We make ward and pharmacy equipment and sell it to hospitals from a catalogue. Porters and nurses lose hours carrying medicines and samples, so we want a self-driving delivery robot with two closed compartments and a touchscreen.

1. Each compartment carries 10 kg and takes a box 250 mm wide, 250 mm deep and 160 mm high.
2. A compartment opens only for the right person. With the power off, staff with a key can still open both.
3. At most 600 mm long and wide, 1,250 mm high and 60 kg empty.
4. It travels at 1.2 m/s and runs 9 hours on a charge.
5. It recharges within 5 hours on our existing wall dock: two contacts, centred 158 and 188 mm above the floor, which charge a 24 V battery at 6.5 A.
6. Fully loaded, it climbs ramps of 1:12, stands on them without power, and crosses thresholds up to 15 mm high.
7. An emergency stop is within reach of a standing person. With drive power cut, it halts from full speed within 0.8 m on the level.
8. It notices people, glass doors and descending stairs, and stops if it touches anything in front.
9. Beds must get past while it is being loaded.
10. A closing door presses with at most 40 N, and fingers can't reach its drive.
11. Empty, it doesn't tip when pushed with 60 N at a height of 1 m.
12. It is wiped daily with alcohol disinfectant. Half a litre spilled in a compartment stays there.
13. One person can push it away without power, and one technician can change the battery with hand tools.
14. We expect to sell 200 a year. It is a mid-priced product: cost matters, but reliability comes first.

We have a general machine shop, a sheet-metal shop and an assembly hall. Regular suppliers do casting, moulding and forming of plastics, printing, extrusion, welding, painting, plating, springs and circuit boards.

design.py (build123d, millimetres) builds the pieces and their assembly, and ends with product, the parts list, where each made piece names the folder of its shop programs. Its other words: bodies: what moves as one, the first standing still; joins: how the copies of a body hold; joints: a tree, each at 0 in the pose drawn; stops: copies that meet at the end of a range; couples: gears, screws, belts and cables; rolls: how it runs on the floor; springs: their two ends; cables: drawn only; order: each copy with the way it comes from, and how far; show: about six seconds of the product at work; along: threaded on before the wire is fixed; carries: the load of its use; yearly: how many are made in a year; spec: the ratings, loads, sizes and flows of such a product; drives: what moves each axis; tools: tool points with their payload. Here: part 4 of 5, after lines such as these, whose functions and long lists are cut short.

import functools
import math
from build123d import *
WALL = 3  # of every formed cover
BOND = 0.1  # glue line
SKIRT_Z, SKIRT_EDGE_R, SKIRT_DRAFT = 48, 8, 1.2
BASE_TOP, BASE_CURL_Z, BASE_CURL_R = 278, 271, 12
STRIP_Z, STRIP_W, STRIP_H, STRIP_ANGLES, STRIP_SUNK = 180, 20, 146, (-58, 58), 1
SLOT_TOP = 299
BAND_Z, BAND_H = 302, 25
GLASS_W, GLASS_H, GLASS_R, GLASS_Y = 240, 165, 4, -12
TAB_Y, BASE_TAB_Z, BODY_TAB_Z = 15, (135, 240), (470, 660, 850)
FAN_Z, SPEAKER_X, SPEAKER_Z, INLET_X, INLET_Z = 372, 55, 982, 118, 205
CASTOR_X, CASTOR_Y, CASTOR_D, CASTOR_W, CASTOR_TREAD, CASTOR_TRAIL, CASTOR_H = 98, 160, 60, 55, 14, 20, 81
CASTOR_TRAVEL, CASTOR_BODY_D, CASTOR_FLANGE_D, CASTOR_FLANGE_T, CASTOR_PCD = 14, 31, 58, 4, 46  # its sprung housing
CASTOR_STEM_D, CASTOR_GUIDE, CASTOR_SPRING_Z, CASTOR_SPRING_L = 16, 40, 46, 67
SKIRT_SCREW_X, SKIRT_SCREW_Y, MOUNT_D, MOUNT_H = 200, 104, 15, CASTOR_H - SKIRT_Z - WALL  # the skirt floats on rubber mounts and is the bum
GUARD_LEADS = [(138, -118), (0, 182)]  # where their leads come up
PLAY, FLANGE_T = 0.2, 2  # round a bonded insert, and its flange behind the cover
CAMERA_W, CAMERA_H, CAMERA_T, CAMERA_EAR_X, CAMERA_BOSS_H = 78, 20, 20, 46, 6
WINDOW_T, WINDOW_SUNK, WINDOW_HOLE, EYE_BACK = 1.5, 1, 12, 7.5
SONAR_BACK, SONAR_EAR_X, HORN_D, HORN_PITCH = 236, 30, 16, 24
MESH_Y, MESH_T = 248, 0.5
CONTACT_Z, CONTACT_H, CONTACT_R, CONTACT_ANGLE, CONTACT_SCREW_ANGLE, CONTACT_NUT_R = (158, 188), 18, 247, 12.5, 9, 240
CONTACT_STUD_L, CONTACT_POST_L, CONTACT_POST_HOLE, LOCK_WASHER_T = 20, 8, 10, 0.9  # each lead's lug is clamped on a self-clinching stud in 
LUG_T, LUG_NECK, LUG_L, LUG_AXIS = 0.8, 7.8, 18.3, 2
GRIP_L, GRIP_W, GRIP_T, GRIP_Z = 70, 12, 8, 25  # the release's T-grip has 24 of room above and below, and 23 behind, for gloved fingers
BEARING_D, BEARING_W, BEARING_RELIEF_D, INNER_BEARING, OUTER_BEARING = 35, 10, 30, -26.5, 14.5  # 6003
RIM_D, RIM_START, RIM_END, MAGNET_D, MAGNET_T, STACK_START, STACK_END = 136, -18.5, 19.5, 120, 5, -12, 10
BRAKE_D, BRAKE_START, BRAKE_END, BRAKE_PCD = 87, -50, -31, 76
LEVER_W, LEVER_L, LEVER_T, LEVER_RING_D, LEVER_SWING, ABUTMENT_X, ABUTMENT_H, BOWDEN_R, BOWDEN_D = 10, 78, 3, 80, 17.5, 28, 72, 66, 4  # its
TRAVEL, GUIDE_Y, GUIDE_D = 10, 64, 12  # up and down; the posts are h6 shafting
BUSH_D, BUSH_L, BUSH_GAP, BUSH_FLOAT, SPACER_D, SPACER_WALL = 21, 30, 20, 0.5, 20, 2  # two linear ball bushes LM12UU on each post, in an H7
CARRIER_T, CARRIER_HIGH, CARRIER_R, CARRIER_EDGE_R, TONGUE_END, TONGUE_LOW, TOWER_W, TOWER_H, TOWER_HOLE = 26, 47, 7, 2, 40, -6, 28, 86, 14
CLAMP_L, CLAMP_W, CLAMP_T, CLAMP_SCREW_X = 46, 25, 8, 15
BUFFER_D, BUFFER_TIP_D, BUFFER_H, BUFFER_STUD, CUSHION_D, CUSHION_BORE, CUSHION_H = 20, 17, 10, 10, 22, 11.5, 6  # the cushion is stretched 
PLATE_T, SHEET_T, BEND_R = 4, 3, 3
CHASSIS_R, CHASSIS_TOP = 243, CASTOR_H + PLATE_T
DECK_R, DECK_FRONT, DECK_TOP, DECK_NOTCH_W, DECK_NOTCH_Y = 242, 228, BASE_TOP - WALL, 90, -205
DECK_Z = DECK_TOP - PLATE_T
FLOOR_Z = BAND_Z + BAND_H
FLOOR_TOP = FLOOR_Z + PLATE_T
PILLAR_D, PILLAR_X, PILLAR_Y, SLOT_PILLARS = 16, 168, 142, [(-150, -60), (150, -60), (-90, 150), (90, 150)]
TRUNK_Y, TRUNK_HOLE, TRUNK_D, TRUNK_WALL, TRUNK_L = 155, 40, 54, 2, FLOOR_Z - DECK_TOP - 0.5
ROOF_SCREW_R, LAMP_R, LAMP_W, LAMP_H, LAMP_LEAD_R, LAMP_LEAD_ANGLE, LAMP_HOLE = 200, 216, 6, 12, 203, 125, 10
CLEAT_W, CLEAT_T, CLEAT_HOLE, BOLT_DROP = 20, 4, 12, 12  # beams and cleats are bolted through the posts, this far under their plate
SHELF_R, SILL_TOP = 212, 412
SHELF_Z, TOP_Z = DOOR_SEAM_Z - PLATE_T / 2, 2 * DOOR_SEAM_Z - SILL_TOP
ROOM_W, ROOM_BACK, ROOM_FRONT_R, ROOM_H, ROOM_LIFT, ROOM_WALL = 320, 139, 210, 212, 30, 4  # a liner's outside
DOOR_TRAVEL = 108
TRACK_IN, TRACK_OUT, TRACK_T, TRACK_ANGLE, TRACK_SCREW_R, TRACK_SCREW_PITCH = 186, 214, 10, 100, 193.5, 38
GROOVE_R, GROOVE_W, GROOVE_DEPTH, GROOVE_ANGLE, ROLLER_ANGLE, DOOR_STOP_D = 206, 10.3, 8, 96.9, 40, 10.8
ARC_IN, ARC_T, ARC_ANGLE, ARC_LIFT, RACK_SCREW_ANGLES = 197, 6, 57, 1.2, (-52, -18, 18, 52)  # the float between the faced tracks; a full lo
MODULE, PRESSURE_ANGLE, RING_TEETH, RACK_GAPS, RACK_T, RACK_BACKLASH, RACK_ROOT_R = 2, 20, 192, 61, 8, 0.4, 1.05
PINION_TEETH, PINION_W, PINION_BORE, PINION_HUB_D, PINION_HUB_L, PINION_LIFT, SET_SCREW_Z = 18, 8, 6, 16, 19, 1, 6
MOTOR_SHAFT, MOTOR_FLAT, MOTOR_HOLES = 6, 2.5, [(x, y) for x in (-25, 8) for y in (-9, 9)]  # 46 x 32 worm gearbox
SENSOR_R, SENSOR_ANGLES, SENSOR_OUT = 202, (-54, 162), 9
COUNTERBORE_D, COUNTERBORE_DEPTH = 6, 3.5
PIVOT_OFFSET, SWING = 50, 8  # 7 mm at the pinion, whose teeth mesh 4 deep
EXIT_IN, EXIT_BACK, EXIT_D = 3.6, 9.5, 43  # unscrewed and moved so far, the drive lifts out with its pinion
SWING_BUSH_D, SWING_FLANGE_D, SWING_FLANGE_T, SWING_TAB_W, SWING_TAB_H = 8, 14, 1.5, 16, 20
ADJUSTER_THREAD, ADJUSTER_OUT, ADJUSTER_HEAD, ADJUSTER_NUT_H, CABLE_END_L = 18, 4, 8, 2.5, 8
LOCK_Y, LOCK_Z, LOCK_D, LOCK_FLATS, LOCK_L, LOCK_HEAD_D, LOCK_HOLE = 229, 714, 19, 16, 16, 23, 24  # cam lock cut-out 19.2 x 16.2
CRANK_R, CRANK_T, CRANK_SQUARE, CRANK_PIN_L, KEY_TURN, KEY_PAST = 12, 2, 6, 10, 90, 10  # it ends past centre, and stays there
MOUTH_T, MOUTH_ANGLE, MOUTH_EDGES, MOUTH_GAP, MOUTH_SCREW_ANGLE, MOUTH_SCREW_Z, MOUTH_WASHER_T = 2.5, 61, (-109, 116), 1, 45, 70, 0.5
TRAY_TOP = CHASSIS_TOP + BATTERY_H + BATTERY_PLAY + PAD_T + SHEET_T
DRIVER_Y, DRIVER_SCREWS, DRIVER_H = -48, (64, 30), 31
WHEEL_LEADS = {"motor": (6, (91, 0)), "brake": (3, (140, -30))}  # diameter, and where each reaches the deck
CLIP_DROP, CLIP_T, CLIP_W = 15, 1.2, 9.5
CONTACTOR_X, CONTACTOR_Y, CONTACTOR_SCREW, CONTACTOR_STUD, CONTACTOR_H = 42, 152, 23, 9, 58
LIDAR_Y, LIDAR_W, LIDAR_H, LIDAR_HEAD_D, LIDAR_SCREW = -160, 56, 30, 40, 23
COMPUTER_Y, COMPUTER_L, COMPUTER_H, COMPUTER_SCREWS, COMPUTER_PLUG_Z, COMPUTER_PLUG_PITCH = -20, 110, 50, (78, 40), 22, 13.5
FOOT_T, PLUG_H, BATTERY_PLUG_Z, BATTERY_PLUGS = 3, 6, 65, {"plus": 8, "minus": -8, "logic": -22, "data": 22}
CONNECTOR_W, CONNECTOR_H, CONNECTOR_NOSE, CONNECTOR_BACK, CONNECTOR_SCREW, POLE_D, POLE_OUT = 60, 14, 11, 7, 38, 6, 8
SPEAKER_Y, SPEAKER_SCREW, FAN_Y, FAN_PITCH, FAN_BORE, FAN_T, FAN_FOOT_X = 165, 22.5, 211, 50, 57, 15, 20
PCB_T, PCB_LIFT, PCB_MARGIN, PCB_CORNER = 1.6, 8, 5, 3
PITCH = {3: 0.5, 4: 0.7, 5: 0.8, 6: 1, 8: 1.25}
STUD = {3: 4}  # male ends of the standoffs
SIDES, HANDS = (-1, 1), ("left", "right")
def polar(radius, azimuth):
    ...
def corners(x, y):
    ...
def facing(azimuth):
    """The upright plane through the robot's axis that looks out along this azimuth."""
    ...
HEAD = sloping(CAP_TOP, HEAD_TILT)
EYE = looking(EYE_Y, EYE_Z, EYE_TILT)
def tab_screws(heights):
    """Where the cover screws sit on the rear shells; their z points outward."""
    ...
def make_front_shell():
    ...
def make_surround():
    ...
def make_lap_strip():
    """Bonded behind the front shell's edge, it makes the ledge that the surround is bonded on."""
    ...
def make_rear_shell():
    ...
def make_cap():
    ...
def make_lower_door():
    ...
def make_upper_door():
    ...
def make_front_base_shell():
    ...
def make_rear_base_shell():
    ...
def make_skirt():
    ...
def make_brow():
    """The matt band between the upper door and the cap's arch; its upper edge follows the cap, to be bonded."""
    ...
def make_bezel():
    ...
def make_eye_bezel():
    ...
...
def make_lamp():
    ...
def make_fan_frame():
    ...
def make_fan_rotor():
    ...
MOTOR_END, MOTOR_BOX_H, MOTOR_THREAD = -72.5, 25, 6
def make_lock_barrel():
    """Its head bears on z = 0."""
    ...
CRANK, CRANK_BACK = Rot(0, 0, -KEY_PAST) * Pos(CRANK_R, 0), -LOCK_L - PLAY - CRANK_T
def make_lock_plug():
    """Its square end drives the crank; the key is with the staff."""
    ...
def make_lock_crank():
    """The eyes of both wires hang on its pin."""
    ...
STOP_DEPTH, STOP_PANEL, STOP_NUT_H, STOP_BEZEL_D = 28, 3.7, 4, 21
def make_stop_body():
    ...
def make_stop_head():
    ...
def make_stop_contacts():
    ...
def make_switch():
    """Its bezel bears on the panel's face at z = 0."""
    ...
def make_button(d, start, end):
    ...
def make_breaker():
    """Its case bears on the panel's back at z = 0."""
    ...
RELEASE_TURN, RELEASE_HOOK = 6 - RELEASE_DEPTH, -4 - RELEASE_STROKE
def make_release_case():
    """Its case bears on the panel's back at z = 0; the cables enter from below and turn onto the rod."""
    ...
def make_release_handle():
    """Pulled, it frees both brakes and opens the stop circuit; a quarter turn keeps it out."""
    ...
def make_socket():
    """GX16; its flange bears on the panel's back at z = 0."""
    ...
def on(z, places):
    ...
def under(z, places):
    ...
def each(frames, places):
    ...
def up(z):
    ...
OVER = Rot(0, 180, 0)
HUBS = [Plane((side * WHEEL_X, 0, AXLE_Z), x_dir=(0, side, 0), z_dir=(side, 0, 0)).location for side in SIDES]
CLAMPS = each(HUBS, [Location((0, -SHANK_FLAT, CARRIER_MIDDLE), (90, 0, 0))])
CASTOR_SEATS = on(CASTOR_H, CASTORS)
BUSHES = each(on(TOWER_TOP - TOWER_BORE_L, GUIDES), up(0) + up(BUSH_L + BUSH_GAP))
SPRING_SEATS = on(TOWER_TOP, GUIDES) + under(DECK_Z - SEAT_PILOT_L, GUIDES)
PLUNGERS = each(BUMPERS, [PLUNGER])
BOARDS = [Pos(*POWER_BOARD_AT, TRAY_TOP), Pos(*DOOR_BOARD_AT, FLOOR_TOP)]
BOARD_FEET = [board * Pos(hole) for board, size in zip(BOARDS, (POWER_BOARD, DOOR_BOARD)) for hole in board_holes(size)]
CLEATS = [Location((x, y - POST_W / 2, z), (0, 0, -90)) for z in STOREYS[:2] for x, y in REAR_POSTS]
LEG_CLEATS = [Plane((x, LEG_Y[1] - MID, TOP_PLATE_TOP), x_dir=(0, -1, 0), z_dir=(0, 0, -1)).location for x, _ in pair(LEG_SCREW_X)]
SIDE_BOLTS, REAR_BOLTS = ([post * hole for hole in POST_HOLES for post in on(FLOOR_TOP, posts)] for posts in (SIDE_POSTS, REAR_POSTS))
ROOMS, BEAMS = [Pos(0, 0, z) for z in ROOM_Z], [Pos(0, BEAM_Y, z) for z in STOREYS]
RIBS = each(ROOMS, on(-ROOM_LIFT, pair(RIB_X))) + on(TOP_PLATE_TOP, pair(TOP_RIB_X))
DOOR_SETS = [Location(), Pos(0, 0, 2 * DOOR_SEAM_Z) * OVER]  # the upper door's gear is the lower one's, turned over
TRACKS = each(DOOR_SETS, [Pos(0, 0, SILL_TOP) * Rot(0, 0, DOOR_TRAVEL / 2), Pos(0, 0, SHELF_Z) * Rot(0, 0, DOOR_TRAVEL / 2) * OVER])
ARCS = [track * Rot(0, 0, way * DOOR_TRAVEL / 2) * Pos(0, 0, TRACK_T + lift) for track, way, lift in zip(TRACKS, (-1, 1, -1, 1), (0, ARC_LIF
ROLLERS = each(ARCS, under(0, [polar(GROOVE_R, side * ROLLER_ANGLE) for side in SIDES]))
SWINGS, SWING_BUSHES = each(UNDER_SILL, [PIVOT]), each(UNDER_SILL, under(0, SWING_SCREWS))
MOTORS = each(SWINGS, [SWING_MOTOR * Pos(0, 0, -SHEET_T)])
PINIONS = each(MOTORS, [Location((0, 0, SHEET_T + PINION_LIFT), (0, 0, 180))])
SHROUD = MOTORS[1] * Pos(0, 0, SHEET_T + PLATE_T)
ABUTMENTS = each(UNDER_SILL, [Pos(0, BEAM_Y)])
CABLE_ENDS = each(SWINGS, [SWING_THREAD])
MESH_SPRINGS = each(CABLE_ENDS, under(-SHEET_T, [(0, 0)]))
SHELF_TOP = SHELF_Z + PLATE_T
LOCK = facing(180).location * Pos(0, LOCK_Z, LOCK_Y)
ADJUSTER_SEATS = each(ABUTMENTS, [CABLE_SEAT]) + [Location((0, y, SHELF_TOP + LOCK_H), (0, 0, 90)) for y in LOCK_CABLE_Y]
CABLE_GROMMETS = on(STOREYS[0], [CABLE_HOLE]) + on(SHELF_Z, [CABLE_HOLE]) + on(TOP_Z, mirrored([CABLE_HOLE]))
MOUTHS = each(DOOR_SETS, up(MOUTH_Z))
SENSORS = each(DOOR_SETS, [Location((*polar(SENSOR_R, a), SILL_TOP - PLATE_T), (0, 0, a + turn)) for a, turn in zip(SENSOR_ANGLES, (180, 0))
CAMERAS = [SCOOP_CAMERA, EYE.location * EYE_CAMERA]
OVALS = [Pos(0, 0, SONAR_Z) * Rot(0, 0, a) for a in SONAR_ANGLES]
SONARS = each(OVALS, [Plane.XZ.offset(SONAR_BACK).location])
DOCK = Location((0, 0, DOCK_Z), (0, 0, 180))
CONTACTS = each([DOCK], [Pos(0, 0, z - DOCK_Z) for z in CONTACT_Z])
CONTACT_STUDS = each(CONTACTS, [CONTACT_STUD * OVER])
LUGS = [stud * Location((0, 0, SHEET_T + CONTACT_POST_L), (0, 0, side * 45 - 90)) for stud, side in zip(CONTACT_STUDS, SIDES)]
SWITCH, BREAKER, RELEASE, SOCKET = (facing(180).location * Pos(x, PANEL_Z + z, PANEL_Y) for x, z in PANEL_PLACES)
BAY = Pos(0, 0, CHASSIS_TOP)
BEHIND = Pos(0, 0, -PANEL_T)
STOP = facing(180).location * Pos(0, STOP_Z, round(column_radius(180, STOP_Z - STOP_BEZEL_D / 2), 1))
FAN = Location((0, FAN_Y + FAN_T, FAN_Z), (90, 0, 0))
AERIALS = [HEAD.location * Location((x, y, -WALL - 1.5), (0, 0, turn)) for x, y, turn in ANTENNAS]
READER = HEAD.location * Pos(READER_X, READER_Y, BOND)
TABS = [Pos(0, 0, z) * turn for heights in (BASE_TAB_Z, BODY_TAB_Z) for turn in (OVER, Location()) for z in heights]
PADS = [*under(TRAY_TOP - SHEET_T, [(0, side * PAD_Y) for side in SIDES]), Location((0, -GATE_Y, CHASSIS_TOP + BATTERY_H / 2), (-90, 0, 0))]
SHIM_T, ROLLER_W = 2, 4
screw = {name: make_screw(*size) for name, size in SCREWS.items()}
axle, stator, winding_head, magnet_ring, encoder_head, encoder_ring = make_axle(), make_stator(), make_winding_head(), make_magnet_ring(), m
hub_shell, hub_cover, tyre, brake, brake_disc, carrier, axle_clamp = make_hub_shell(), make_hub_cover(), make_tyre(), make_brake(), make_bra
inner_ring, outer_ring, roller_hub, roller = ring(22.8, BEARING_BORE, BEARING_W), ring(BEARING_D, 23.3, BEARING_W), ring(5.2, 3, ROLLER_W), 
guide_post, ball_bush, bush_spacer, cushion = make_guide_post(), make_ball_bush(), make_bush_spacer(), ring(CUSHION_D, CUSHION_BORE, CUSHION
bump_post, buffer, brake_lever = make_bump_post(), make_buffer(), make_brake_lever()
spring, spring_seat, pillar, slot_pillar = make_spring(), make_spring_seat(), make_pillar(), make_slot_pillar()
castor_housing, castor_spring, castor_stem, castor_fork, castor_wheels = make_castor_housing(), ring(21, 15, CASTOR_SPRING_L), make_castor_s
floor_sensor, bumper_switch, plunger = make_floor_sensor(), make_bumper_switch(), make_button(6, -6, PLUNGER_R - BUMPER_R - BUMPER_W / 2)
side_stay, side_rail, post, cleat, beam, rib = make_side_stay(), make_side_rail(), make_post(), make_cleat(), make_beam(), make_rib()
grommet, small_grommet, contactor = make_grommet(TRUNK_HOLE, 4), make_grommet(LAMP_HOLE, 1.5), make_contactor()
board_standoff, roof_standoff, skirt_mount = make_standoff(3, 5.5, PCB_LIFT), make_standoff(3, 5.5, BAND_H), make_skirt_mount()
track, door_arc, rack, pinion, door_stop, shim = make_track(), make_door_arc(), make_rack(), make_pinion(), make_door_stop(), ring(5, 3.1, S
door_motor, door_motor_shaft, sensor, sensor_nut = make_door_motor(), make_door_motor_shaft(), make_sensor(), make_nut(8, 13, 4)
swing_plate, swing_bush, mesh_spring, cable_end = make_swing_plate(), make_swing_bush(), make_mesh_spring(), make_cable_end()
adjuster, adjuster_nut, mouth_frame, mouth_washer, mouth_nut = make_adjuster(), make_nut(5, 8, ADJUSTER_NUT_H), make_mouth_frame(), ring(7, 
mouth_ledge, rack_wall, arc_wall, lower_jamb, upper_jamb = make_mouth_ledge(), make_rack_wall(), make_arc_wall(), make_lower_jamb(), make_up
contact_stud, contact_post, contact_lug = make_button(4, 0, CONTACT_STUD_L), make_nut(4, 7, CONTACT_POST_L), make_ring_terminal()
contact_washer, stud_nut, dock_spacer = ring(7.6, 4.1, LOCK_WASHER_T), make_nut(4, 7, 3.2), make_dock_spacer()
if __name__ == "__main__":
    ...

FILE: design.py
    liner, liner_nut, connector_pin = make_liner(), make_rivet_nut(), make_button(POLE_D, -CONNECTOR_BACK - CONNECTOR_NOSE - POLE_OUT, 0)
    sonar_insert, sonar, side_strip, camera, shell_tab = make_sonar_insert(), make_sonar(), make_side_strip(), make_camera(), make_shell_tab()
    sonar_mesh, contact, contact_nut, speaker, antenna = make_sonar_mesh(), make_contact(), make_nut(3, 5.5, 4), make_speaker(), make_antenna()
    battery_pad, motor_clip, brake_clip, clip_standoff = make_battery_pad(), *(make_clip(d) for d, _ in WHEEL_LEADS.values()), make_standoff(3, 5.5, CLIP_DROP)
    bearings = each(HUBS, up(INNER_BEARING) + up(OUTER_BEARING))

    assembly = Compound(children=[
        Pos(0, 0, CASTOR_H) * make_chassis(),  # Chassis-1
        *[place * castor_housing for place in CASTOR_SEATS],  # Castor housing
        *[place * castor_spring for place in each(CASTOR_SEATS, up(CASTOR_SPRING_Z))],  # Castor spring
        *[place * castor_stem for place in CASTOR_SEATS],  # Castor stem
        *[place * castor_fork for place in CASTOR_SEATS],  # Castor fork
        *[place * castor_wheels for place in each(CASTOR_SEATS, [CASTOR_AXLE])],  # Castor wheels
        *[place * screw["Castor screw"] for place in on(CHASSIS_TOP, CASTOR_SCREWS)],  # Castor screw
        *[place * axle for place in HUBS],  # Axle
        *[place * stator for place in HUBS],  # Stator
        *[place * winding_head for place in each(HUBS, up(STACK_END) + under(STACK_START, [(0, 0)]))],  # Winding
        *[place * encoder_head for place in each(HUBS, up(STATOR_WEB[1]))],  # Encoder head
        *[place * inner_ring for place in bearings],  # Hub bearing inner ring
        *[place * outer_ring for place in bearings],  # Hub bearing outer ring
        *[place * hub_shell for place in HUBS],  # Hub shell
        *[place * magnet_ring for place in each(HUBS, up(STACK_START))],  # Magnet ring
        *[place * encoder_ring for place in each(HUBS, under(OUTER_BEARING, [(0, 0)]))],  # Encoder ring
        *[place * tyre for place in HUBS],  # Tyre
        *[place * hub_cover for place in HUBS],  # Hub cover
        *[place * screw["Hub screw"] for place in each(HUBS, under(COVER_FACE, COVER_SCREWS))],  # Hub screw
        *[place * brake for place in HUBS],  # Brake
        *[place * brake_lever for place in HUBS],  # Brake lever
        *[place * brake_disc for place in HUBS],  # Brake disc
        *[place * screw["Brake screw"] for place in each(HUBS, under(CARRIER_START, BRAKE_SCREWS))],  # Brake screw
        *[place * carrier for place in HUBS],  # Carrier
        *[place * axle_clamp for place in CLAMPS],  # Axle clamp
        *[place * screw["Clamp screw"] for place in each(CLAMPS, on(CLAMP_T, pair(CLAMP_SCREW_X)))],  # Clamp screw
        *[place * guide_post for place in on(CHASSIS_TOP, GUIDES)],  # Guide post
        *[place * ball_bush for place in BUSHES],  # Ball bush
        *[place * bush_spacer for place in each(BUSHES[::2], up(BUSH_L))],  # Bush spacer
        *[place * bump_post for place in under(DECK_Z, BUMP_POSTS)],  # Bump post
        *[place * buffer for place in under(DECK_Z - BUMP_POST_L, BUMP_POSTS)],  # Upper buffer
        *[place * cushion for place in on(CHASSIS_TOP, GUIDES)],  # Lower buffer
        *[place * spring_seat for place in SPRING_SEATS],  # Spring seat
        *[place * spring for place in on(SPRING_Z, GUIDES)],  # Spring
        *[place * floor_sensor for place in CLIFFS],  # Floor sensor
        *[place * bumper_switch for place in BUMPERS],  # Bumper switch
        *[place * plunger for place in PLUNGERS],  # Bumper plunger
        *[place * screw["Guard screw"] for place in under(CASTOR_H - FOOT_T, GUARD_SCREWS)],  # Guard screw
        *[place * pillar for place in on(CHASSIS_TOP, PILLARS)],  # Pillar
        *[place * screw["Chassis screw"] for place in under(CASTOR_H, PILLARS + GUIDES)],  # Chassis screw
        *[place * side_stay for place in on(CHASSIS_TOP, RAILS)],  # Side stay
        *[place * screw["Stay screw"] for place in under(CASTOR_H, RAIL_SCREWS) + on(DECK_TOP, RAIL_SCREWS) + under(FLOOR_Z, RAIL_SCREWS)],  # Stay screw
        BAY * make_battery(),  # Battery-1
        *[place * battery_pad for place in PADS],  # Battery pad
        BAY * make_tray(),  # Tray-1
        BAY * CONNECTOR * make_battery_connector(),  # Battery connector-1
        *[place * connector_pin for place in each([BAY * CONNECTOR], POLES)],  # Connector pin
        *[place * screw["Connector screw"] for place in each([BAY * CONNECTOR], on(FOOT_T, pair(CONNECTOR_SCREW)))],  # Connector screw
        *[place * screw["Tray screw"] for place in on(CHASSIS_TOP + SHEET_T, TRAY_FEET)],  # Tray screw
        BAY * GATE * make_battery_gate(),  # Battery gate-1
        *[place * screw["Gate screw"] for place in each([BAY * GATE], on(SHEET_T, GATE_HOLES))],  # Gate screw
        Pos(0, DRIVER_Y, TRAY_TOP) * make_wheel_driver(),  # Wheel driver-1
        *[place * screw["Driver screw"] for place in on(TRAY_TOP + FOOT_T, DRIVER_FEET)],  # Driver screw
        BOARDS[0] * Pos(0, 0, PCB_LIFT) * make_power_board(),  # Power board-1
        BOARDS[1] * Pos(0, 0, PCB_LIFT) * make_door_board(),  # Door board-1
        *[place * board_standoff for place in BOARD_FEET],  # Board standoff
        *[place * screw["Board screw"] for place in each(BOARD_FEET, up(PCB_LIFT + PCB_T))],  # Board screw
        *[place * contactor for place in on(CHASSIS_TOP, around(0, CONTACTOR_Y, pair(CONTACTOR_X)))],  # Contactor
        *[place * screw["Contactor screw"] for place in on(CHASSIS_TOP + FOOT_T, CONTACTOR_SCREWS)],  # Contactor screw
        Pos(0, 0, DECK_Z) * make_deck(),  # Deck-1
        *[place * screw["Deck screw"] for place in on(DECK_TOP, PILLARS + GUIDES + BUMP_POSTS)],  # Deck screw
        *[place * clip_standoff for place in under(DECK_Z, CLIP_SCREWS)],  # Clip standoff
        *[place * motor_clip for place in CLIPS["motor"]],  # Motor lead clip
        *[place * brake_clip for place in CLIPS["brake"]],  # Brake lead clip
        *[place * screw["Clip screw"] for place in under(DECK_Z - CLIP_DROP - 2 * CLIP_T, CLIP_SCREWS)],  # Clip screw
        Pos(0, LIDAR_Y, DECK_Z) * make_lidar(),  # Lidar-1
        *[place * screw["Lidar screw"] for place in on(DECK_TOP, LIDAR_SCREWS)],  # Lidar screw
        Pos(0, 0, DECK_TOP) * make_slot_liner(),  # Slot liner-1
        *[place * screw["Slot screw"] for place in on(BASE_TOP, LINER_SCREWS)],  # Slot screw
        *[place * slot_pillar for place in on(DECK_TOP, SLOT_PILLARS)],  # Slot pillar
        *[place * screw["Slot pillar screw"] for place in under(DECK_Z, SLOT_PILLARS) + on(FLOOR_TOP, SLOT_PILLARS)],  # Slot pillar screw
        Pos(0, TRUNK_Y, DECK_TOP) * make_trunk_tube(),  # Trunk tube-1
        *[Pos(0, TRUNK_Y, z) * grommet for z in (DECK_Z, FLOOR_Z, SILL_TOP - PLATE_T, SHELF_Z, TOP_Z)],  # Grommet
        Pos(0, 0, SLOT_TOP) * make_slot_roof(),  # Slot roof-1
        *[place * roof_standoff for place in under(FLOOR_Z, ROOF_SCREWS)],  # Roof standoff
        *[place * screw["Roof screw"] for place in under(SLOT_TOP, ROOF_SCREWS)],  # Roof screw
        Pos(0, 0, BAND_Z) * make_light_band(),  # Light band-1
        Pos(0, 0, FLOOR_Z - LAMP_H) * make_lamp(),  # LED strip-1
        Pos(0, 0, FLOOR_Z) * make_floor_plate(),  # Floor plate-1
        *[place * small_grommet for place in on(FLOOR_Z, [LAMP_LEAD]) + on(CASTOR_H, GUARD_LEADS) + CABLE_GROMMETS],  # Small grommet
        Pos(0, COMPUTER_Y, FLOOR_TOP) * make_computer(),  # Navigation computer-1
        Pos(0, FAN_Y, FLOOR_TOP) * make_fan_bracket(),  # Fan bracket-1
        FAN * make_fan_frame(),  # Fan-1
        FAN * make_fan_rotor(),  # Fan rotor-1
        *[place * screw["Fan screw"] for place in each([FAN], under(0, corners(FAN_PITCH / 2, FAN_PITCH / 2)))],  # Fan screw
        *[place * screw["Floor screw"] for place in on(FLOOR_TOP + FOOT_T, FLOOR_THREADS[4])],  # Floor screw
        *[place * post for place in on(FLOOR_TOP, POST_SCREWS)],  # Post
        *[place * screw["Post screw"] for place in under(FLOOR_Z, POST_SCREWS)],  # Post screw
        *[place * screw["Top screw"] for place in on(TOP_PLATE_TOP, POST_SCREWS)],  # Top screw
        *[place * side_rail for place in on(FLOOR_TOP, RAILS)],  # Side rail
        *[place * beam for place in BEAMS],  # Beam
        *[place * screw["Beam bolt"] for place in SIDE_BOLTS[:6]],  # Beam bolt
        *[place * screw["Beam screw"] for place in on(SILL_TOP, BEAM_SCREWS) + on(SHELF_TOP, BEAM_SCREWS) + on(TOP_PLATE_TOP, BEAM_SCREWS[2:])],  # Beam screw
        *[place * cleat for place in CLEATS + LEG_CLEATS],  # Cleat
        *[place * screw["Cleat screw"] for place in REAR_BOLTS[:4]],  # Cleat screw
        *[place * screw["Shelf screw"] for place in each(CLEATS + LEG_CLEATS, [Pos(CLEAT_HOLE, 0, PLATE_T)])],  # Shelf screw
        *[place * rib for place in RIBS],  # Rib
        *[place * screw["Rib screw"] for place in under(STOREYS[0], RIB_SCREWS) + under(SHELF_Z, RIB_SCREWS) + under(TOP_Z, TOP_RIB_SCREWS)],  # Rib screw
        Pos(0, 0, SILL_TOP - PLATE_T) * make_sill_plate(),  # Sill plate-1
        Pos(0, 0, SHELF_Z) * make_shelf_plate(),  # Shelf plate-1
        Pos(0, 0, TOP_Z) * make_top_plate(),  # Top plate-1
        *[place * track for place in TRACKS],  # Track
        *[place * screw["Track screw"] for place in each(TRACKS, on(TRACK_T - COUNTERBORE_DEPTH, TRACK_SCREWS))],  # Track screw
        *[place * door_stop for place in each(TRACKS[::2], on(TRACK_T - GROOVE_DEPTH, [polar(GROOVE_R, side * GROOVE_ANGLE) for side in SIDES]))],  # Door stop
        *[place * swing_plate for place in SWINGS],  # Swing plate
        *[place * swing_bush for place in SWING_BUSHES],  # Swing bush
        *[place * screw["Swing screw"] for place in each(SWING_BUSHES, up(SWING_BUSH_L + SWING_FLANGE_T))],  # Swing screw
        *[place * mesh_spring for place in MESH_SPRINGS],  # Mesh spring
        *[place * cable_end for place in CABLE_ENDS],  # Cable end
        *[place * adjuster for place in each(ADJUSTER_SEATS, up(ADJUSTER_OUT))],  # Cable adjuster
        *[place * adjuster_nut for place in ADJUSTER_SEATS],  # Adjuster nut
        ABUTMENTS[1] * make_abutment(),  # Abutment-1
        *[place * screw["Abutment screw"] for place in on(TOP_PLATE_TOP + SWING_TAB_H, BEAM_SCREWS[:2])],  # Abutment screw
        Pos(0, 0, SHELF_TOP) * make_lock_bracket(),  # Lock bracket-1
        *[place * screw["Lock screw"] for place in under(SHELF_Z, LOCK_SCREWS)],  # Lock screw
        LOCK * make_lock_barrel(),  # Lock barrel-1
        LOCK * make_lock_plug(),  # Lock plug-1
        LOCK * make_lock_crank(),  # Lock crank-1
        LOCK * Pos(0, 0, CRANK_BACK) * OVER * screw["Crank screw"],  # Crank screw-1
        LOCK * Pos(0, 0, -SHEET_T) * OVER * make_nut(LOCK_D, 22, 3),  # Lock nut-1
        *[place * door_motor for place in MOTORS],  # Door motor
        *[place * door_motor_shaft for place in each(MOTORS, [Rot(0, 0, 180)])],  # Door motor shaft
        *[place * screw["Motor screw"] for place in each(MOTORS, on(SHEET_T, MOTOR_HOLES))],  # Motor screw
        *[place * pinion for place in PINIONS],  # Pinion
        *[place * screw["Set screw"] for place in each(PINIONS, [Location((MOTOR_FLAT + SCREWS["Set screw"][2], 0, SET_SCREW_Z), (0, 90, 0))])],  # Set screw
        SHROUD * make_pinion_shroud(),  # Pinion shroud-1
        *[place * screw["Shroud screw"] for place in each([SHROUD], on(FLANGE_T, SHROUD_HOLES))],  # Shroud screw
        *[place * sensor for place in SENSORS],  # Limit sensor
        *[place * sensor_nut for place in each(SENSORS, up(PLATE_T))],  # Sensor nut
        make_lower_door(),  # Lower door-1
        make_upper_door(),  # Upper door-1
        ARCS[0] * make_door_web(),  # Door web-1
        ARCS[0] * make_sill_arc(),  # Sill arc-1
        *[place * door_arc for place in ARCS[1:]],  # Door arc
        *[place * rack for place in each(ARCS[::2], up(ARC_T))],  # Rack
        *[place * screw["Rack screw"] for place in each(ARCS[::2], on(ARC_T + RACK_T - COUNTERBORE_DEPTH, RACK_SCREWS))],  # Rack screw
        *[place * shim for place in ROLLERS],  # Roller shim
        *[place * roller_hub for place in each(ROLLERS, up(SHIM_T))],  # Roller inner ring
        *[place * roller for place in each(ROLLERS, up(SHIM_T))],  # Roller
        *[place * screw["Roller screw"] for place in each(ROLLERS, up(SHIM_T + ROLLER_W))],  # Roller screw
        *[place * liner for place in ROOMS],  # Liner
        *[place * liner_nut for place in each(ROOMS, ROOM_NUTS)],  # Liner nut
        *[place * screw["Liner screw"] for place in REAR_BOLTS[6:]],  # Liner screw
        *[place * mouth_frame for place in MOUTHS],  # Mouth frame
        *[place * mouth_ledge for place in each(MOUTHS, up(MOUTH_EDGES[0]) + up(MOUTH_EDGES[1] - MOUTH_T))],  # Mouth ledge
        *[place * rack_wall for place in MOUTHS],  # Rack wall
        *[place * arc_wall for place in MOUTHS],  # Arc wall
        MOUTHS[0] * Rot(0, 0, -MOUTH_ANGLE) * lower_jamb,  # Lower jamb-1
        MOUTHS[1] * Rot(0, 0, -MOUTH_ANGLE) * upper_jamb,  # Upper jamb-1
        *[place * screw["Mouth screw"] for place in each(MOUTHS, mouth_screws(MOUTH_FRAME_R))],  # Mouth screw
        *[place * OVER * mouth_washer for place in each(MOUTHS, mouth_screws(ROOM_FRONT_R - ROOM_WALL))],  # Mouth washer
        *[place * OVER * mouth_nut for place in each(MOUTHS, mouth_screws(ROOM_FRONT_R - ROOM_WALL - MOUTH_WASHER_T))],  # Mouth nut
        Pos(0, 0, TOP_PLATE_TOP) * make_fascia(),  # Fascia-1
        Pos(0, 0, TOP_PLATE_TOP) * make_front_leg(),  # Front leg-1
        Pos(0, 0, TOP_PLATE_TOP) * make_rear_leg(),  # Rear leg-1
        *[place * screw["Leg screw"] for place in each(LEG_CLEATS, [CLEAT_BOLT * Pos(0, 0, -CLEAT_T - SHEET_T) * OVER])],  # Leg screw
        Pos(0, GLASS_Y, TOP_PLATE_TOP) * make_head_computer(),  # Screen computer-1
        *[place * speaker for place in on(TOP_PLATE_TOP, around(0, SPEAKER_Y, pair(SPEAKER_X)))],  # Speaker
        *[place * screw["Head screw"] for place in on(TOP_PLATE_TOP + FOOT_T, HEAD_SCREWS)],  # Head screw
        HEAD.location * make_cap(),  # Cap-1
        make_brow(),  # Brow-1
        EYE.location * make_eye_bezel(),  # Eye bezel-1
        EYE.location * Pos(0, 0, -WINDOW_SUNK - WINDOW_T) * make_eye_window(),  # Eye window-1
        SCREEN * Pos(0, 0, -WALL - SHEET_T) * make_screen_frame(),  # Screen frame-1
        *[place * screw["Frame screw"] for place in each([SCREEN], on(-WALL, FRAME_SCREWS))],  # Frame screw
        SCREEN * Pos(0, 0, BOND - WALL) * make_screen_glass(),  # Screen glass-1
        SCREEN * Pos(0, 0, BOND - WALL) * make_display(),  # Display-1
        READER * make_reader(),  # Fingerprint reader-1
        READER * make_reader_pad(),  # Reader pad-1
        *[place * antenna for place in AERIALS],  # Antenna
        *[place * camera for place in CAMERAS],  # Depth camera
        *[place * screw["Camera screw"] for place in each(CAMERAS, under(-CAMERA_BOSS_H - 2, pair(CAMERA_EAR_X)))],  # Camera screw

        make_front_shell(),  # Front shell-1
        make_lap_strip(),  # Lap strip-1
        make_surround(),  # Surround-1
        make_door_sill(),  # Door sill-1
        make_rear_shell(),  # Rear shell-1
        STOP * make_stop_body(),  # Stop button body-1
        STOP * make_stop_head(),  # Stop button-1
        STOP * Pos(0, 0, -STOP_PANEL - STOP_NUT_H) * ring(STOP_BEZEL_D, 16, STOP_NUT_H),  # Stop button nut-1
        STOP * make_stop_contacts(),  # Stop contacts-1
        make_front_base_shell(),  # Front base shell-1
        make_bezel(),  # Bezel-1
        *[place * sonar_insert for place in OVALS],  # Sonar insert
        *[place * sonar_mesh for place in each(SONARS, up(MESH_Y - SONAR_BACK))],  # Sonar mesh
        *[place * sonar for place in SONARS],  # Sonar
        *[place * screw["Sonar screw"] for place in each(SONARS, under(-2, pair(SONAR_EAR_X)))],  # Sonar screw
        *[Location((0, 0, STRIP_Z), (0, 0, a)) * side_strip for a in STRIP_ANGLES],  # Side strip
        make_rear_base_shell(),  # Rear base shell-1
        *[place * dock_spacer for place in on(CHASSIS_TOP, PILLARS[4:])],  # Dock spacer
        DOCK * make_contact_block(),  # Contact block-1
        *[place * contact for place in CONTACTS],  # Charging contact
        *[place * screw["Contact screw"] for place in each(CONTACTS, contact_screws(CONTACT_R + SHEET_T))],  # Contact screw
        *[place * OVER * contact_nut for place in each(CONTACTS, contact_screws(CONTACT_NUT_R))],  # Contact nut
        *[place * contact_stud for place in CONTACT_STUDS],  # Contact stud
        *[place * contact_post for place in each(CONTACT_STUDS, up(SHEET_T))],  # Contact post
        *[place * contact_lug for place in LUGS],  # Contact lug
        *[place * contact_washer for place in each(LUGS, up(LUG_T))],  # Contact washer
        *[place * stud_nut for place in each(LUGS, up(LUG_T + LOCK_WASHER_T))],  # Stud nut
        SWITCH * make_switch(),  # Power switch-1
        SWITCH * make_button(15, -5.8, 2),  # Power button-1
        SWITCH * BEHIND * OVER * make_nut(19, 22, 3),  # Switch nut-1
        BREAKER * BEHIND * make_breaker(),  # Breaker-1
        BREAKER * BEHIND * make_button(6.5, 2.2, 11.5),  # Breaker button-1
        BREAKER * make_nut(12, 14, 2),  # Breaker nut-1
        RELEASE * BEHIND * make_release_case(),  # Release case-1
        RELEASE * BEHIND * make_button(6, RELEASE_TURN, GRIP_Z + GRIP_T),  # Release rod-1
        RELEASE * BEHIND * make_release_handle(),  # Release handle-1
        RELEASE * make_nut(12, 14, 2),  # Release nut-1
        SOCKET * BEHIND * make_socket(),  # Charging socket-1
        SOCKET * make_nut(16, 18, 2),  # Socket nut-1
        *[place * shell_tab for place in TABS],  # Shell tab
        *[place * screw["Shell screw"] for place in tab_screws(BASE_TAB_Z) + tab_screws(BODY_TAB_Z)],  # Shell screw
        make_skirt(),  # Skirt-1
        *[place * skirt_mount for place in under(CASTOR_H, SKIRT_SCREWS)],  # Skirt mount
        *[place * screw["Skirt screw"] for place in under(SKIRT_Z, SKIRT_SCREWS)],  # Skirt screw
    ])


# ---------------------------------------------------------------- The product
MADE = {
    ("ABS", "white plastic"): ["Front shell", "Rear shell", "Front base shell", "Rear base shell", "Lap strip"],
    ("ABS", "#b4b7bc paint"): ["Surround"],
    ("ABS", "#38393b paint"): ["Cap"],
    ("ABS", "#a4a7ad plastic"): ["Skirt"],
    ("ABS", "black plastic"): ["Slot liner", "Slot roof", "Fascia"],
    ("ABS", "#d9dbde plastic"): ["Mouth frame", "Mouth ledge", "Rack wall", "Arc wall", "Lower jamb", "Upper jamb"],
    ("HDPE", "#d9dbde plastic"): ["Liner"],
    ("PC-ABS", "#050506 plastic"): ["Upper door", "Lower door"],
    ("acrylic", "#c4defa plastic"): ["Light band"],
    ("acrylic", "#0b0b0d plastic"): ["Eye window"],
    ("PA12", "#1c1c1d paint"): ["Brow", "Eye bezel", "Contact block", "Door sill"],
    ("PA12", "#d6d7da paint"): ["Bezel"],
    ("PA12", "#9c9c9e paint"): ["Sonar insert"],
    ("PA12", "white paint"): ["Side strip"],
    ("PA12", "white plastic"): ["Shell tab", "Pinion shroud"],
    ("acetal (POM)", "black plastic"): ["Track"],
    ("acetal (POM)", "white plastic"): ["Rack"],
    ("fabric", "#9c9c9e fabric"): ["Sonar mesh"],
    ("foam", "black foam"): ["Battery pad"],
    ("mild steel S235", "black paint"): ["Chassis"],
    ("mild steel S235", "zinc steel"): ["Cleat", "Axle clamp"],
    ("steel C45", "blackened steel"): ["Axle"],
    ("hardened shaft steel", "ground steel"): ["Guide post"],
    ("spring steel", "steel"): ["Spring", "Mesh spring"],
    ("brass C360", "brass"): ["Swing bush"],
    ("brass C260", "nickel"): ["Charging contact"],
    ("aluminium 5052-H32", "aluminium"): ["Deck", "Sill plate", "Shelf plate", "Top plate", "Tray", "Battery gate", "Fan bracket", "Front leg", "Rear leg", "Screen frame", "Door arc",
                                          "Sill arc", "Door web", "Swing plate", "Lock bracket"],
    ("aluminium 5052-H32", "black paint"): ["Floor plate"],
    ("aluminium 6061-T6", "aluminium"): ["Pillar", "Side stay", "Side rail", "Carrier", "Pinion", "Bush spacer", "Spring seat", "Bump post", "Beam", "Rib", "Abutment", "Dock spacer"],
    ("aluminium 6061-T6", "black anodised aluminium"): ["Hub shell", "Hub cover", "Slot pillar", "Trunk tube"],
    ("aluminium 6063-T6", "aluminium"): ["Post"],
    ("FR4", "green"): ["Power board", "Door board"],
}


def unit(name, material, finish, grams, *listed):
    return {"bought": name, "material": material, "finish": finish, "grams": grams, **({"threads": [t for group in listed for t in group]} if listed else {})}


def thread(male, d, start, end, places=((0, 0),), pitch=None):
    return [{"male": male, "d": d, "pitch": pitch or PITCH[d], "from": [x, y, start], "to": [x, y, end]} for x, y in places]


def standoff(d, length, grams):
    return unit(f"male-female hexagon standoff M{d} x {length} + {STUD[d]}", "brass", "brass", grams, thread(True, d, 0, -STUD[d]), thread(False, d, length, max(length - 8, 2)))


CASTOR = "sprung twin-wheel castor 60, height 81, travel 14, spring 12 N/mm preloaded to 260 N, 80 kg"
STATOR = "wound stator 109 x 22 for an outer-rotor hub motor, 24 V 250 W, 6 N m, Hall sensors"
BRAKE = "spring-applied brake 24 V 18 W, 4 N m, 87 x 19, with hand release lever"
RELEASE_UNIT = "twist-lock T-handle for two Bowden cables, stroke 20, M12 bush, 1 NC contact 24 V 1 A"
KEY_LOCK = "cam lock 19 x 16 with a crank for two Bowden cables, quarter turn, 2 keys, keyed alike"
MATING = "blind-mate battery connector, 2 contacts 50 A, 2 of 10 A, 2 for signals"
BUMPER = "sealed plunger switch, 1 NC contact 24 V 1 A, stroke 4, 3 N"
DOOR_MOTOR = "worm gear motor 24 V 60 rpm, 0.28 N m, 46 x 32, shaft 6 mm, with Hall encoder"
STOP_BUTTON = "emergency stop button for a 16 mm hole, head 29, turned to release, 2 NC contacts 24 V 1 A"
FAN_UNIT, LATCHING, THERMAL = "axial fan 60 x 60 x 15, 12 V 1.6 W", "latching push-button power switch 19 mm, 24 V 10 A", "push-button circuit breaker 40 A 50 V, M12 bush"
TOUCHSCREEN, FINGERPRINT, GX16 = "touchscreen 10.1 inch, 5 V 3 W, with cover glass", "fingerprint reader 22 mm, USB 5 V", "charging socket GX16, 2 poles, 7 A"
BOUGHT = {
    **{name: {"bought": f"{standard} {'' if standard == 'TAPPING' else 'M'}{d}x{length}"} for name, (standard, d, length) in SCREWS.items()},
    "Slot screw": {"bought": "ISO7380 M3x8", "finish": "blackened steel"},
    "Deck screw": {"bought": "ISO7380 M6x16", "finish": "blackened steel"},
    "Sensor nut": {"bought": "ISO4035 M8x1"}, "Contact nut": {"bought": "ISO10511 M3"}, "Adjuster nut": {"bought": "ISO4035 M5"},
    "Mouth screw": {"bought": "ISO10642 M3x10", "finish": "stainless steel"}, "Mouth nut": {"bought": "DIN1587 M3", "finish": "stainless steel"},
    "Mouth washer": {"bought": "ISO7089 M3", "finish": "stainless steel"},
    "Contact stud": {"bought": f"STUD M4x{CONTACT_STUD_L}"}, "Stud nut": {"bought": "ISO4032 M4"},
    "Contact post": unit("hexagon standoff M4 x 8, female-female, 7 across flats, brass", "brass", "nickel", 2.1, thread(False, 4, 0, CONTACT_POST_L)),
    "Contact lug": unit("insulated ring lug for an M4 stud and a 2.5 mm2 lead", "copper, tinned", "tin", 0.83),
    "Contact washer": unit("spring lock washer M4, DIN 127 B, 4.1 x 7.6 x 0.9", "spring steel", "zinc steel", 0.19),
    "Lock barrel": unit(KEY_LOCK, "zinc die-cast", "chrome", 17.6, thread(True, LOCK_D, 0, -LOCK_L, pitch=1)), "Lock crank": unit(KEY_LOCK, "steel", "zinc steel", 5),
    "Lock plug": unit(KEY_LOCK, "zinc die-cast", "chrome", 15, thread(False, 4, CRANK_BACK, CRANK_BACK + 8)),
    "Lock nut": unit(KEY_LOCK, "steel", "zinc steel", 3.2, thread(False, LOCK_D, 0, 3, pitch=1)),
    "Cable adjuster": unit("Bowden cable adjuster M5 x 18, for a 4 mm sheath", "brass", "nickel", 5, thread(True, 5, 0, -ADJUSTER_THREAD)),
    "Cable end": unit("threaded end M5 x 8, swaged on a 1.2 mm wire", "brass", "nickel", 2.6, thread(True, 5, 0, -CABLE_END_L)),
    "Hub bearing inner ring": {"bought": "BEARING 6003"}, "Hub bearing outer ring": {"bought": "BEARING 6003"},
    "Roller inner ring": {"bought": "BEARING 623"}, "Roller": {"bought": "BEARING 623"},
    "Roller shim": unit("spacer ring 3 x 5 x 2", "steel", "steel", 0.2),
    "Liner nut": unit("blind rivet nut M5, flat head, closed end, sheet 3-5.5, stainless", "stainless steel", "stainless steel", 2.7, thread(False, 5, -2, -12)),
    "Ball bush": unit("linear ball bush 12 x 21 x 30, standard, 410 N", "bearing steel", "ground steel", 32),
    "Skirt mount": unit("rubber buffer mount 15 x 30 M4, stud 10 mm and tapped hole", "rubber", "black rubber", 10, thread(True, 4, 0, -10), thread(False, 4, MOUNT_H, MOUNT_H - 6)),
    "Board standoff": standoff(3, PCB_LIFT, 1.8), "Roof standoff": standoff(3, BAND_H, 5.5), "Clip standoff": standoff(3, CLIP_DROP, 3.2),
    **{f"{kind.title()} lead clip": unit(f"nylon P-clip for a {d} mm cable", "pa6", "black plastic", 0.6) for kind, (d, _) in WHEEL_LEADS.items()},
    "Upper buffer": unit("rubber buffer 20 x 10 with stud M6 x 10", "rubber", "black rubber", 8, thread(True, 6, 0, -BUFFER_STUD)),
    "Lower buffer": unit("rubber washer 11.5 x 22 x 6", "rubber", "black rubber", 2),
    "Door stop": unit("rubber bumper 10.8 x 6", "rubber", "black rubber", 0.6),
    "Grommet": unit("rubber grommet for a 40 mm hole, 40 x 32, 4 mm panel", "rubber", "black rubber", 7),
    "Small grommet": unit("rubber grommet for a 10 mm hole, 10 x 7, 4 mm panel", "rubber", "black rubber", 0.4),
    "Castor housing": unit(CASTOR, "steel", "zinc steel", 460, thread(False, 5, 0, -CASTOR_FLANGE_T, CASTOR_HOLES)),
    "Castor spring": unit(CASTOR, "spring steel", "steel", 43), "Castor stem": unit(CASTOR, "steel", "zinc steel", 133),
    "Castor fork": unit(CASTOR, "pa6", "black plastic", 70), "Castor wheels": unit(CASTOR, "pa6", "black plastic", 95),
    "Stator": unit(STATOR, "electrical steel", "steel", 900), "Winding": unit(STATOR, "copper", "copper", 75),
    "Magnet ring": unit("magnet rotor ring 120 x 110 x 22 for a hub motor, 30 poles", "steel", "nickel", 300),
    "Encoder head": unit("encoder read head 5 V, 4096 counts", "FR4", "green plastic", 7), "Encoder ring": unit("magnetic encoder ring 56 x 44", "ferrite", "dark grey plastic", 9),
    "Tyre": unit("solid polyurethane tyre 165 x 45, bore 136", "polyurethane", "black rubber", 350),
    "Brake": unit(BRAKE, "steel", "zinc steel", 620, thread(False, 4, BRAKE_START, BRAKE_START + 11, BRAKE_SCREWS)), "Brake disc": unit(BRAKE, "steel", "dark grey plastic", 55),
    "Brake lever": unit(BRAKE, "steel", "zinc steel", 29),
    "Door motor": unit(DOOR_MOTOR, "zinc alloy", "nickel", 155, thread(False, 3, 0, -MOTOR_THREAD, MOTOR_HOLES)), "Door motor shaft": unit(DOOR_MOTOR, "steel", "steel", 8.6),
    "Limit sensor": unit("inductive proximity switch M8 x 1, 24 V, NPN, factor 1: 6 mm range on aluminium", "brass", "nickel", 12, thread(True, 8, 0, PLATE_T + SENSOR_OUT, pitch=1)),
    "Battery": unit("lithium battery pack 24 V 24 Ah with protection board, thermistor and gauge on CAN", "lithium cells", "#27457a plastic", 5000),
    "Battery connector": unit(MATING, "pa6", "black plastic", 23), "Connector pin": unit(MATING, "brass", "brass", 6),
    "Floor sensor": unit("infrared cliff sensor 24 V 0.3 W, trips beyond 100 mm, NC output", "abs", "black plastic", 12),
    "Bumper switch": unit(BUMPER, "pa6", "black plastic", 10), "Bumper plunger": unit(BUMPER, "pa6", "red plastic", 0.5),
    "Wheel driver": unit("two-channel servo driver 24 V, 2 x 15 A, 30 A peak, CAN, with brake outputs and stop inputs", "aluminium", "black anodised aluminium", 450),
    "Contactor": unit("DC contactor 50 A, coil 24 V 3 W, with mirror contact", "pa6", "black plastic", 150),
    "Lidar": unit("2D lidar sensor 12 V 3 W, 20 m, Ethernet", "pc", "#08080c plastic", 190, thread(False, 3, 0, -8, corners(LIDAR_SCREW, LIDAR_SCREW))),
    "Depth camera": unit("depth camera, USB 5 V 2 W", "aluminium", "#0c0e16 plastic", 60),
    "Sonar": unit("ultrasonic sensor 12 V 0.3 W, RS485", "abs", "#9c9c9e plastic", 22),
    "Navigation computer": unit("navigation computer 12 V 18 W with inertial unit, CAN and digital I/O", "aluminium", "dark grey paint", 950),
    "Screen computer": unit("screen computer 12 V 5 W with radios and amplifier", "aluminium", "black anodised aluminium", 320),
    "Speaker": unit("loudspeaker 4 ohm 5 W in a case", "abs", "black plastic", 40), "Antenna": unit("self-adhesive patch antenna", "FR4", "black plastic", 3),
    "Screen glass": unit(TOUCHSCREEN, "glass", "#121213 plastic", 90), "Display": unit(TOUCHSCREEN, "LCD module in a steel frame", "#0a1670 plastic", 430),
    "Fingerprint reader": unit(FINGERPRINT, "zinc alloy", "chrome", 14), "Reader pad": unit(FINGERPRINT, "glass", "#2a2a2c plastic", 0.2),
    "LED strip": unit("side-bend LED strip 24 V 8 W, pale blue, 6 x 12, self-adhesive", "silicone", "#c4defa plastic", 115),
    "Fan": unit(FAN_UNIT, "pbt", "black plastic", 24), "Fan rotor": unit(FAN_UNIT, "pbt", "dark grey plastic", 17),
    "Stop button body": unit(STOP_BUTTON, "pa6", "yellow plastic", 5, thread(True, 16, -0.5, -11, pitch=1)), "Stop button": unit(STOP_BUTTON, "pa6", "red plastic", 6),
    "Stop button nut": unit(STOP_BUTTON, "pa6", "grey plastic", 1, thread(False, 16, 0, STOP_NUT_H, pitch=1)), "Stop contacts": unit(STOP_BUTTON, "pa6", "grey plastic", 11),
    "Power switch": unit(LATCHING, "stainless steel", "stainless steel", 16, thread(True, 19, 0, -13, pitch=1)), "Power button": unit(LATCHING, "stainless steel", "stainless steel", 4),
    "Switch nut": unit(LATCHING, "brass", "nickel", 3.4, thread(False, 19, 0, 3, pitch=1)),
    "Breaker": unit(THERMAL, "pa6", "black plastic", 24, thread(True, 12, 0, 8, pitch=1)), "Breaker button": unit(THERMAL, "pa6", "red plastic", 0.4),
    "Breaker nut": unit(THERMAL, "brass", "nickel", 1, thread(False, 12, 0, 2, pitch=1)),
    "Release case": unit(RELEASE_UNIT, "pa6", "black plastic", 30, thread(True, 12, 0, 5, pitch=1)), "Release handle": unit(RELEASE_UNIT, "pa6", "yellow plastic", 7, thread(False, 6, GRIP_Z, GRIP_Z + GRIP_T)),
    "Release rod": unit(RELEASE_UNIT, "steel", "stainless steel", 15, thread(True, 6, GRIP_Z, GRIP_Z + GRIP_T)),
    "Release nut": unit(RELEASE_UNIT, "brass", "nickel", 1, thread(False, 12, 0, 2, pitch=1)),
    "Charging socket": unit(GX16, "zinc alloy", "nickel", 11.7, thread(True, 16, 0, 11.5, pitch=1)), "Socket nut": unit(GX16, "brass", "nickel", 1.4, thread(False, 16, 0, 2, pitch=1)),
}


def lot(k, *kinds):
    """The copies of lot k, where each kind is a name or (name, copies in a lot)."""
    counts = [(kind, 1) if isinstance(kind, str) else kind for kind in kinds]
    return [f"{name}-{k * count + i + 1}" for name, count in counts for i in range(count)]


def first(*kinds):
    return lot(0, *kinds)


def xyz(vector):
    return [round(v, 4) for v in vector]


def way_of(place):
    return Plane(place).z_dir


def put(copies, way=None, travel=40):
    return {"put": copies, **({"from": xyz(way), "travel": travel} if way is not None else {})}


def screwed(name, screws, way, travel=40):
    return [put(name, way, travel), put(screws, way, 25)]


def group(name, *steps):
    return {"group": name, "steps": list(steps)}


def hinge(name, base, place, **more):
    return {"name": name, "type": "hinge", "on": base, "moves": name, "at": xyz(place.position), "axis": xyz(way_of(place)), **more}


UP, DOWN, FRONT, REAR = Vector(0, 0, 1), Vector(0, 0, -1), Vector(0, -1, 0), Vector(0, 1, 0)
DOORS, SLIDES = ("lower", "upper"), [f"{hand} suspension" for hand in HANDS]
bodies, joints, joins, order = {"frame": []}, [], [], []

# ---- Suspension and hub drives
for k, (hand, hub) in enumerate(zip(HANDS, HUBS)):
    out, slide = way_of(hub), SLIDES[k]
    bodies[slide] = lot(k, "Carrier", ("Ball bush", 4), ("Bush spacer", 2), ("Spring seat", 2), "Axle", "Stator", ("Winding", 2), "Encoder head", ("Hub bearing inner ring", 2),
                        "Brake", ("Brake screw", 3), "Axle clamp", ("Clamp screw", 2))
    bodies[f"{hand} wheel"] = lot(k, "Hub shell", "Hub cover", ("Hub screw", 6), "Magnet ring", "Encoder ring", "Tyre", ("Hub bearing outer ring", 2), "Brake disc")
    bodies[f"{hand} brake lever"] = lot(k, "Brake lever")
    joints += [{**hinge(slide, "frame", BUSHES[4 * k + 1], range=[-TRAVEL, TRAVEL], holds_by="load"), "type": "slide"}, {**hinge(f"{hand} wheel", slide, hub), "axis": [1, 0, 0]},
               {**hinge(f"{hand} brake lever", slide, hub * Pos(0, 0, BRAKE_DISC + LEVER_T / 2), range=[0, LEVER_SWING]), "axis": [-1, 0, 0]}]
    joins += [[*lot(k, a, b), how] for a, b, how in (("Stator", "Axle", "press"), ("Encoder head", "Stator", "glue"), ("Magnet ring", "Hub shell", "glue"),
                                                     ("Encoder ring", "Hub shell", "glue"), ("Tyre", "Hub shell", "glue"), ("Axle", "Axle clamp", "clamp"))]
    joins += [[name, f"Axle-{k + 1}", "glue"] for name in lot(k, ("Hub bearing inner ring", 2))] + [[name, f"Carrier-{k + 1}", "press"] for name in lot(k, ("Spring seat", 2))]
    joins += [[name, seat, "press"] for name, seat in zip(lot(k, ("Hub bearing outer ring", 2)), lot(k, "Hub cover", "Hub shell"))]
    inner, outer = (lot(n, "Hub bearing inner ring", "Hub bearing outer ring") for n in (2 * k, 2 * k + 1))
    bushes = lot(k, ("Ball bush", 4))
    order += [group(f"{hand} rotor", put(lot(k, "Hub shell")), put(outer, -out, 50), put(lot(k, "Encoder ring", "Magnet ring"), -out), put(lot(k, "Tyre"), out, 60)),
              group(f"{hand} cover", put(lot(k, "Hub cover")), put(inner, out, 20)),
              group(f"{hand} carrier", put(lot(k, "Carrier")), *(put(copies, UP, TOWER_H + 10) for copies in (bushes[::2], lot(k, ("Bush spacer", 2)), bushes[1::2], lot(k, ("Spring seat", 2))))),
              group(f"{hand} drive", put(lot(k, "Axle")), put(lot(k, "Stator", ("Winding", 2)), out, 50), put(lot(k, "Encoder head"), out),
                    put([f"@{hand} rotor"], out, 60), put([f"@{hand} cover"], -out, 80), put(lot(k, ("Hub screw", 6)), -out, 20), put(lot(k, "Brake", "Brake disc", "Brake lever"), -out, 60))]

# ---- Castors: each stands on its stop until a threshold asks more than its spring's preload
for k, seat in enumerate(CASTOR_SEATS):
    bodies |= {f"castor stem {k + 1}": lot(k, "Castor stem"), f"castor {k + 1}": lot(k, "Castor fork"), f"castor wheels {k + 1}": lot(k, "Castor wheels")}
    joints += [{**hinge(f"castor stem {k + 1}", "frame", seat, range=[0, CASTOR_TRAVEL], holds_by="load"), "type": "slide"},
               hinge(f"castor {k + 1}", f"castor stem {k + 1}", seat * Pos(0, 0, FORK_TOP)), hinge(f"castor wheels {k + 1}", f"castor {k + 1}", seat * CASTOR_AXLE)]

# ---- Doors and liners
for k, (door, motor) in enumerate(zip(DOORS, MOTORS)):
    leaf, inward, swing = f"{door.title()} door-1", way_of(motor), f"{door} swing"
    arcs, web = (["Door arc-2", "Door arc-3"], []) if k else (first("Sill arc", "Door arc"), first("Door web"))
    bodies[f"{door} door"] = [leaf, *arcs, *web, *lot(k, "Rack", ("Rack screw", 4), ("Roller shim", 4), ("Roller inner ring", 4), ("Roller screw", 4))]
    bodies[swing] = lot(k, "Swing plate", "Door motor", ("Motor screw", 4), "Cable end")
    bodies[f"{door} pinion"] = lot(k, "Door motor shaft", "Pinion", "Set screw")
    joints += [hinge(f"{door} door", "frame", DOOR_SETS[k] * Pos(0, 0, SILL_TOP + TRACK_T), range=[0, DOOR_TRAVEL]),
               hinge(swing, "frame", SWING_BUSHES[2 * k] * Pos(0, 0, MID), range=[0, SWING]), hinge(f"{door} pinion", swing, motor)]
    for n in range(4 * k, 4 * k + 4):
        bodies[f"roller {n + 1}"] = lot(n, "Roller")
        joints.append(hinge(f"roller {n + 1}", f"{door} door", ROLLERS[n] * Pos(0, 0, SHIM_T + ROLLER_W / 2)))
    joins += [[name, leaf, "glue"] for name in (web or arcs[:1]) + arcs[1:]] + [[arcs[0], name, "glue"] for name in web]
    joins += [[name, f"Track-{2 * k + 1}", "press"] for name in lot(k, ("Door stop", 2))] + [[name, f"Liner-{k + 1}", "crimp"] for name in lot(k, ("Liner nut", 2))]
    ledges, jambs = lot(k, ("Mouth ledge", 2)), first(f"{door.capitalize()} jamb")
    joins += [[name, f"Mouth frame-{k + 1}", "glue"] for name in ledges + jambs] + [[wall, ledge, "glue"] for wall, ledge in zip(lot(k, "Rack wall", "Arc wall"), ledges)]
    rollers = [put(copies, way_of(ROLLERS[2 * n]), 15) for n in (2 * k, 2 * k + 1)
               for copies in (lot(n, ("Roller shim", 2)), lot(n, ("Roller inner ring", 2), ("Roller", 2)), lot(n, ("Roller screw", 2)))]
    cheeks = [put(lot(n, name), way * way_of(place), 12) for n, place in enumerate(each([MOUTHS[k]], mouth_screws(0)), 4 * k) for name, way in (("Mouth screw", 1), ("Mouth washer", -1), ("Mouth nut", -1))]
    order += [group(f"{door} arc", put(arcs[:1]), put(lot(k, "Rack"), inward), put(lot(k, ("Rack screw", 4)), inward, 20), *(put([name], FRONT, 130) for name in web)),
              group(f"{door} door", put([leaf]), put([f"@{door} arc", arcs[1]], REAR, 130), *rollers),
              group(f"{door} mouth", put(lot(k, "Mouth frame")), put(ledges, REAR, 140), put(lot(k, "Rack wall"), -inward), put(lot(k, "Arc wall"), inward),
                    put(jambs, way_of(MOUTHS[k] * facing(-MOUTH_ANGLE).location), 50)),
              group(f"{door} liner", put(lot(k, "Liner")), put(lot(k, ("Liner nut", 2)), REAR, 20), put([f"@{door} mouth"], FRONT, 140), *cheeks),
              group(swing, put(lot(k, "Swing plate")), put(lot(k, "Cable end"), FRONT, 12), put(lot(k, "Door motor", "Door motor shaft"), -inward), put(lot(k, ("Motor screw", 4)), inward, 20),
                    put(lot(k, "Pinion"), inward), put(lot(k, "Set screw"), Plane(PINIONS[k]).x_dir, 10)),
              group(f"{door} door drive", put(first("Top plate" if k else "Sill plate")), put(lot(2 * k, "Track"), inward), put(lot(2 * k, ("Track screw", 6)), inward, 20),
                    put(lot(k, ("Door stop", 2)), inward, 20), put(lot(k, ("Limit sensor", 2)), -inward, 20), put(lot(k, ("Sensor nut", 2)), inward, 20),
                    put([f"Grommet-{3 + 2 * k}", f"Small grommet-{4 + 2 * k}"], UP, 20))]
bodies["release key"] = first("Lock plug", "Lock crank", "Crank screw")
joints.append(hinge("release key", "frame", LOCK * OVER, range=[0, KEY_TURN], holds_by=first("Lock plug", "Lock barrel")))


def storey_steps(k, storey_):
    """Beam and cleats on their holes in the posts, then the plate, and on it the door and its liner together."""
    return [put(lot(k, "Beam", ("Cleat", 2)), UP, POST_L), put(lot(k, ("Beam bolt", 2), ("Cleat screw", 2)), REAR),
            put([storey_], UP, POST_L), put(lot(k, ("Beam screw", 4), ("Shelf screw", 2)), UP),
            put([f"@{DOORS[k]} door", f"@{DOORS[k]} liner"], UP, POST_L), put(lot(k, ("Liner screw", 2)), REAR)]


def ribbed(k):
    return [put(lot(k, ("Rib", 2)), UP), put(lot(k, ("Rib screw", 6)), DOWN, 25)]


def swung(k):
    """A door's motor on its swing plate; the pinion passes through the storey's plate and then moves into mesh."""
    out = -way_of(MOTORS[k])
    path = [-Plane(MOTORS[k]).x_dir * EXIT_IN, REAR * EXIT_BACK, out * 70]
    return [{"put": [f"@{DOORS[k]} swing"], "path": [xyz(move) for move in path]}, *screwed(lot(k, ("Swing bush", 2)), lot(k, ("Swing screw", 2)), out)]
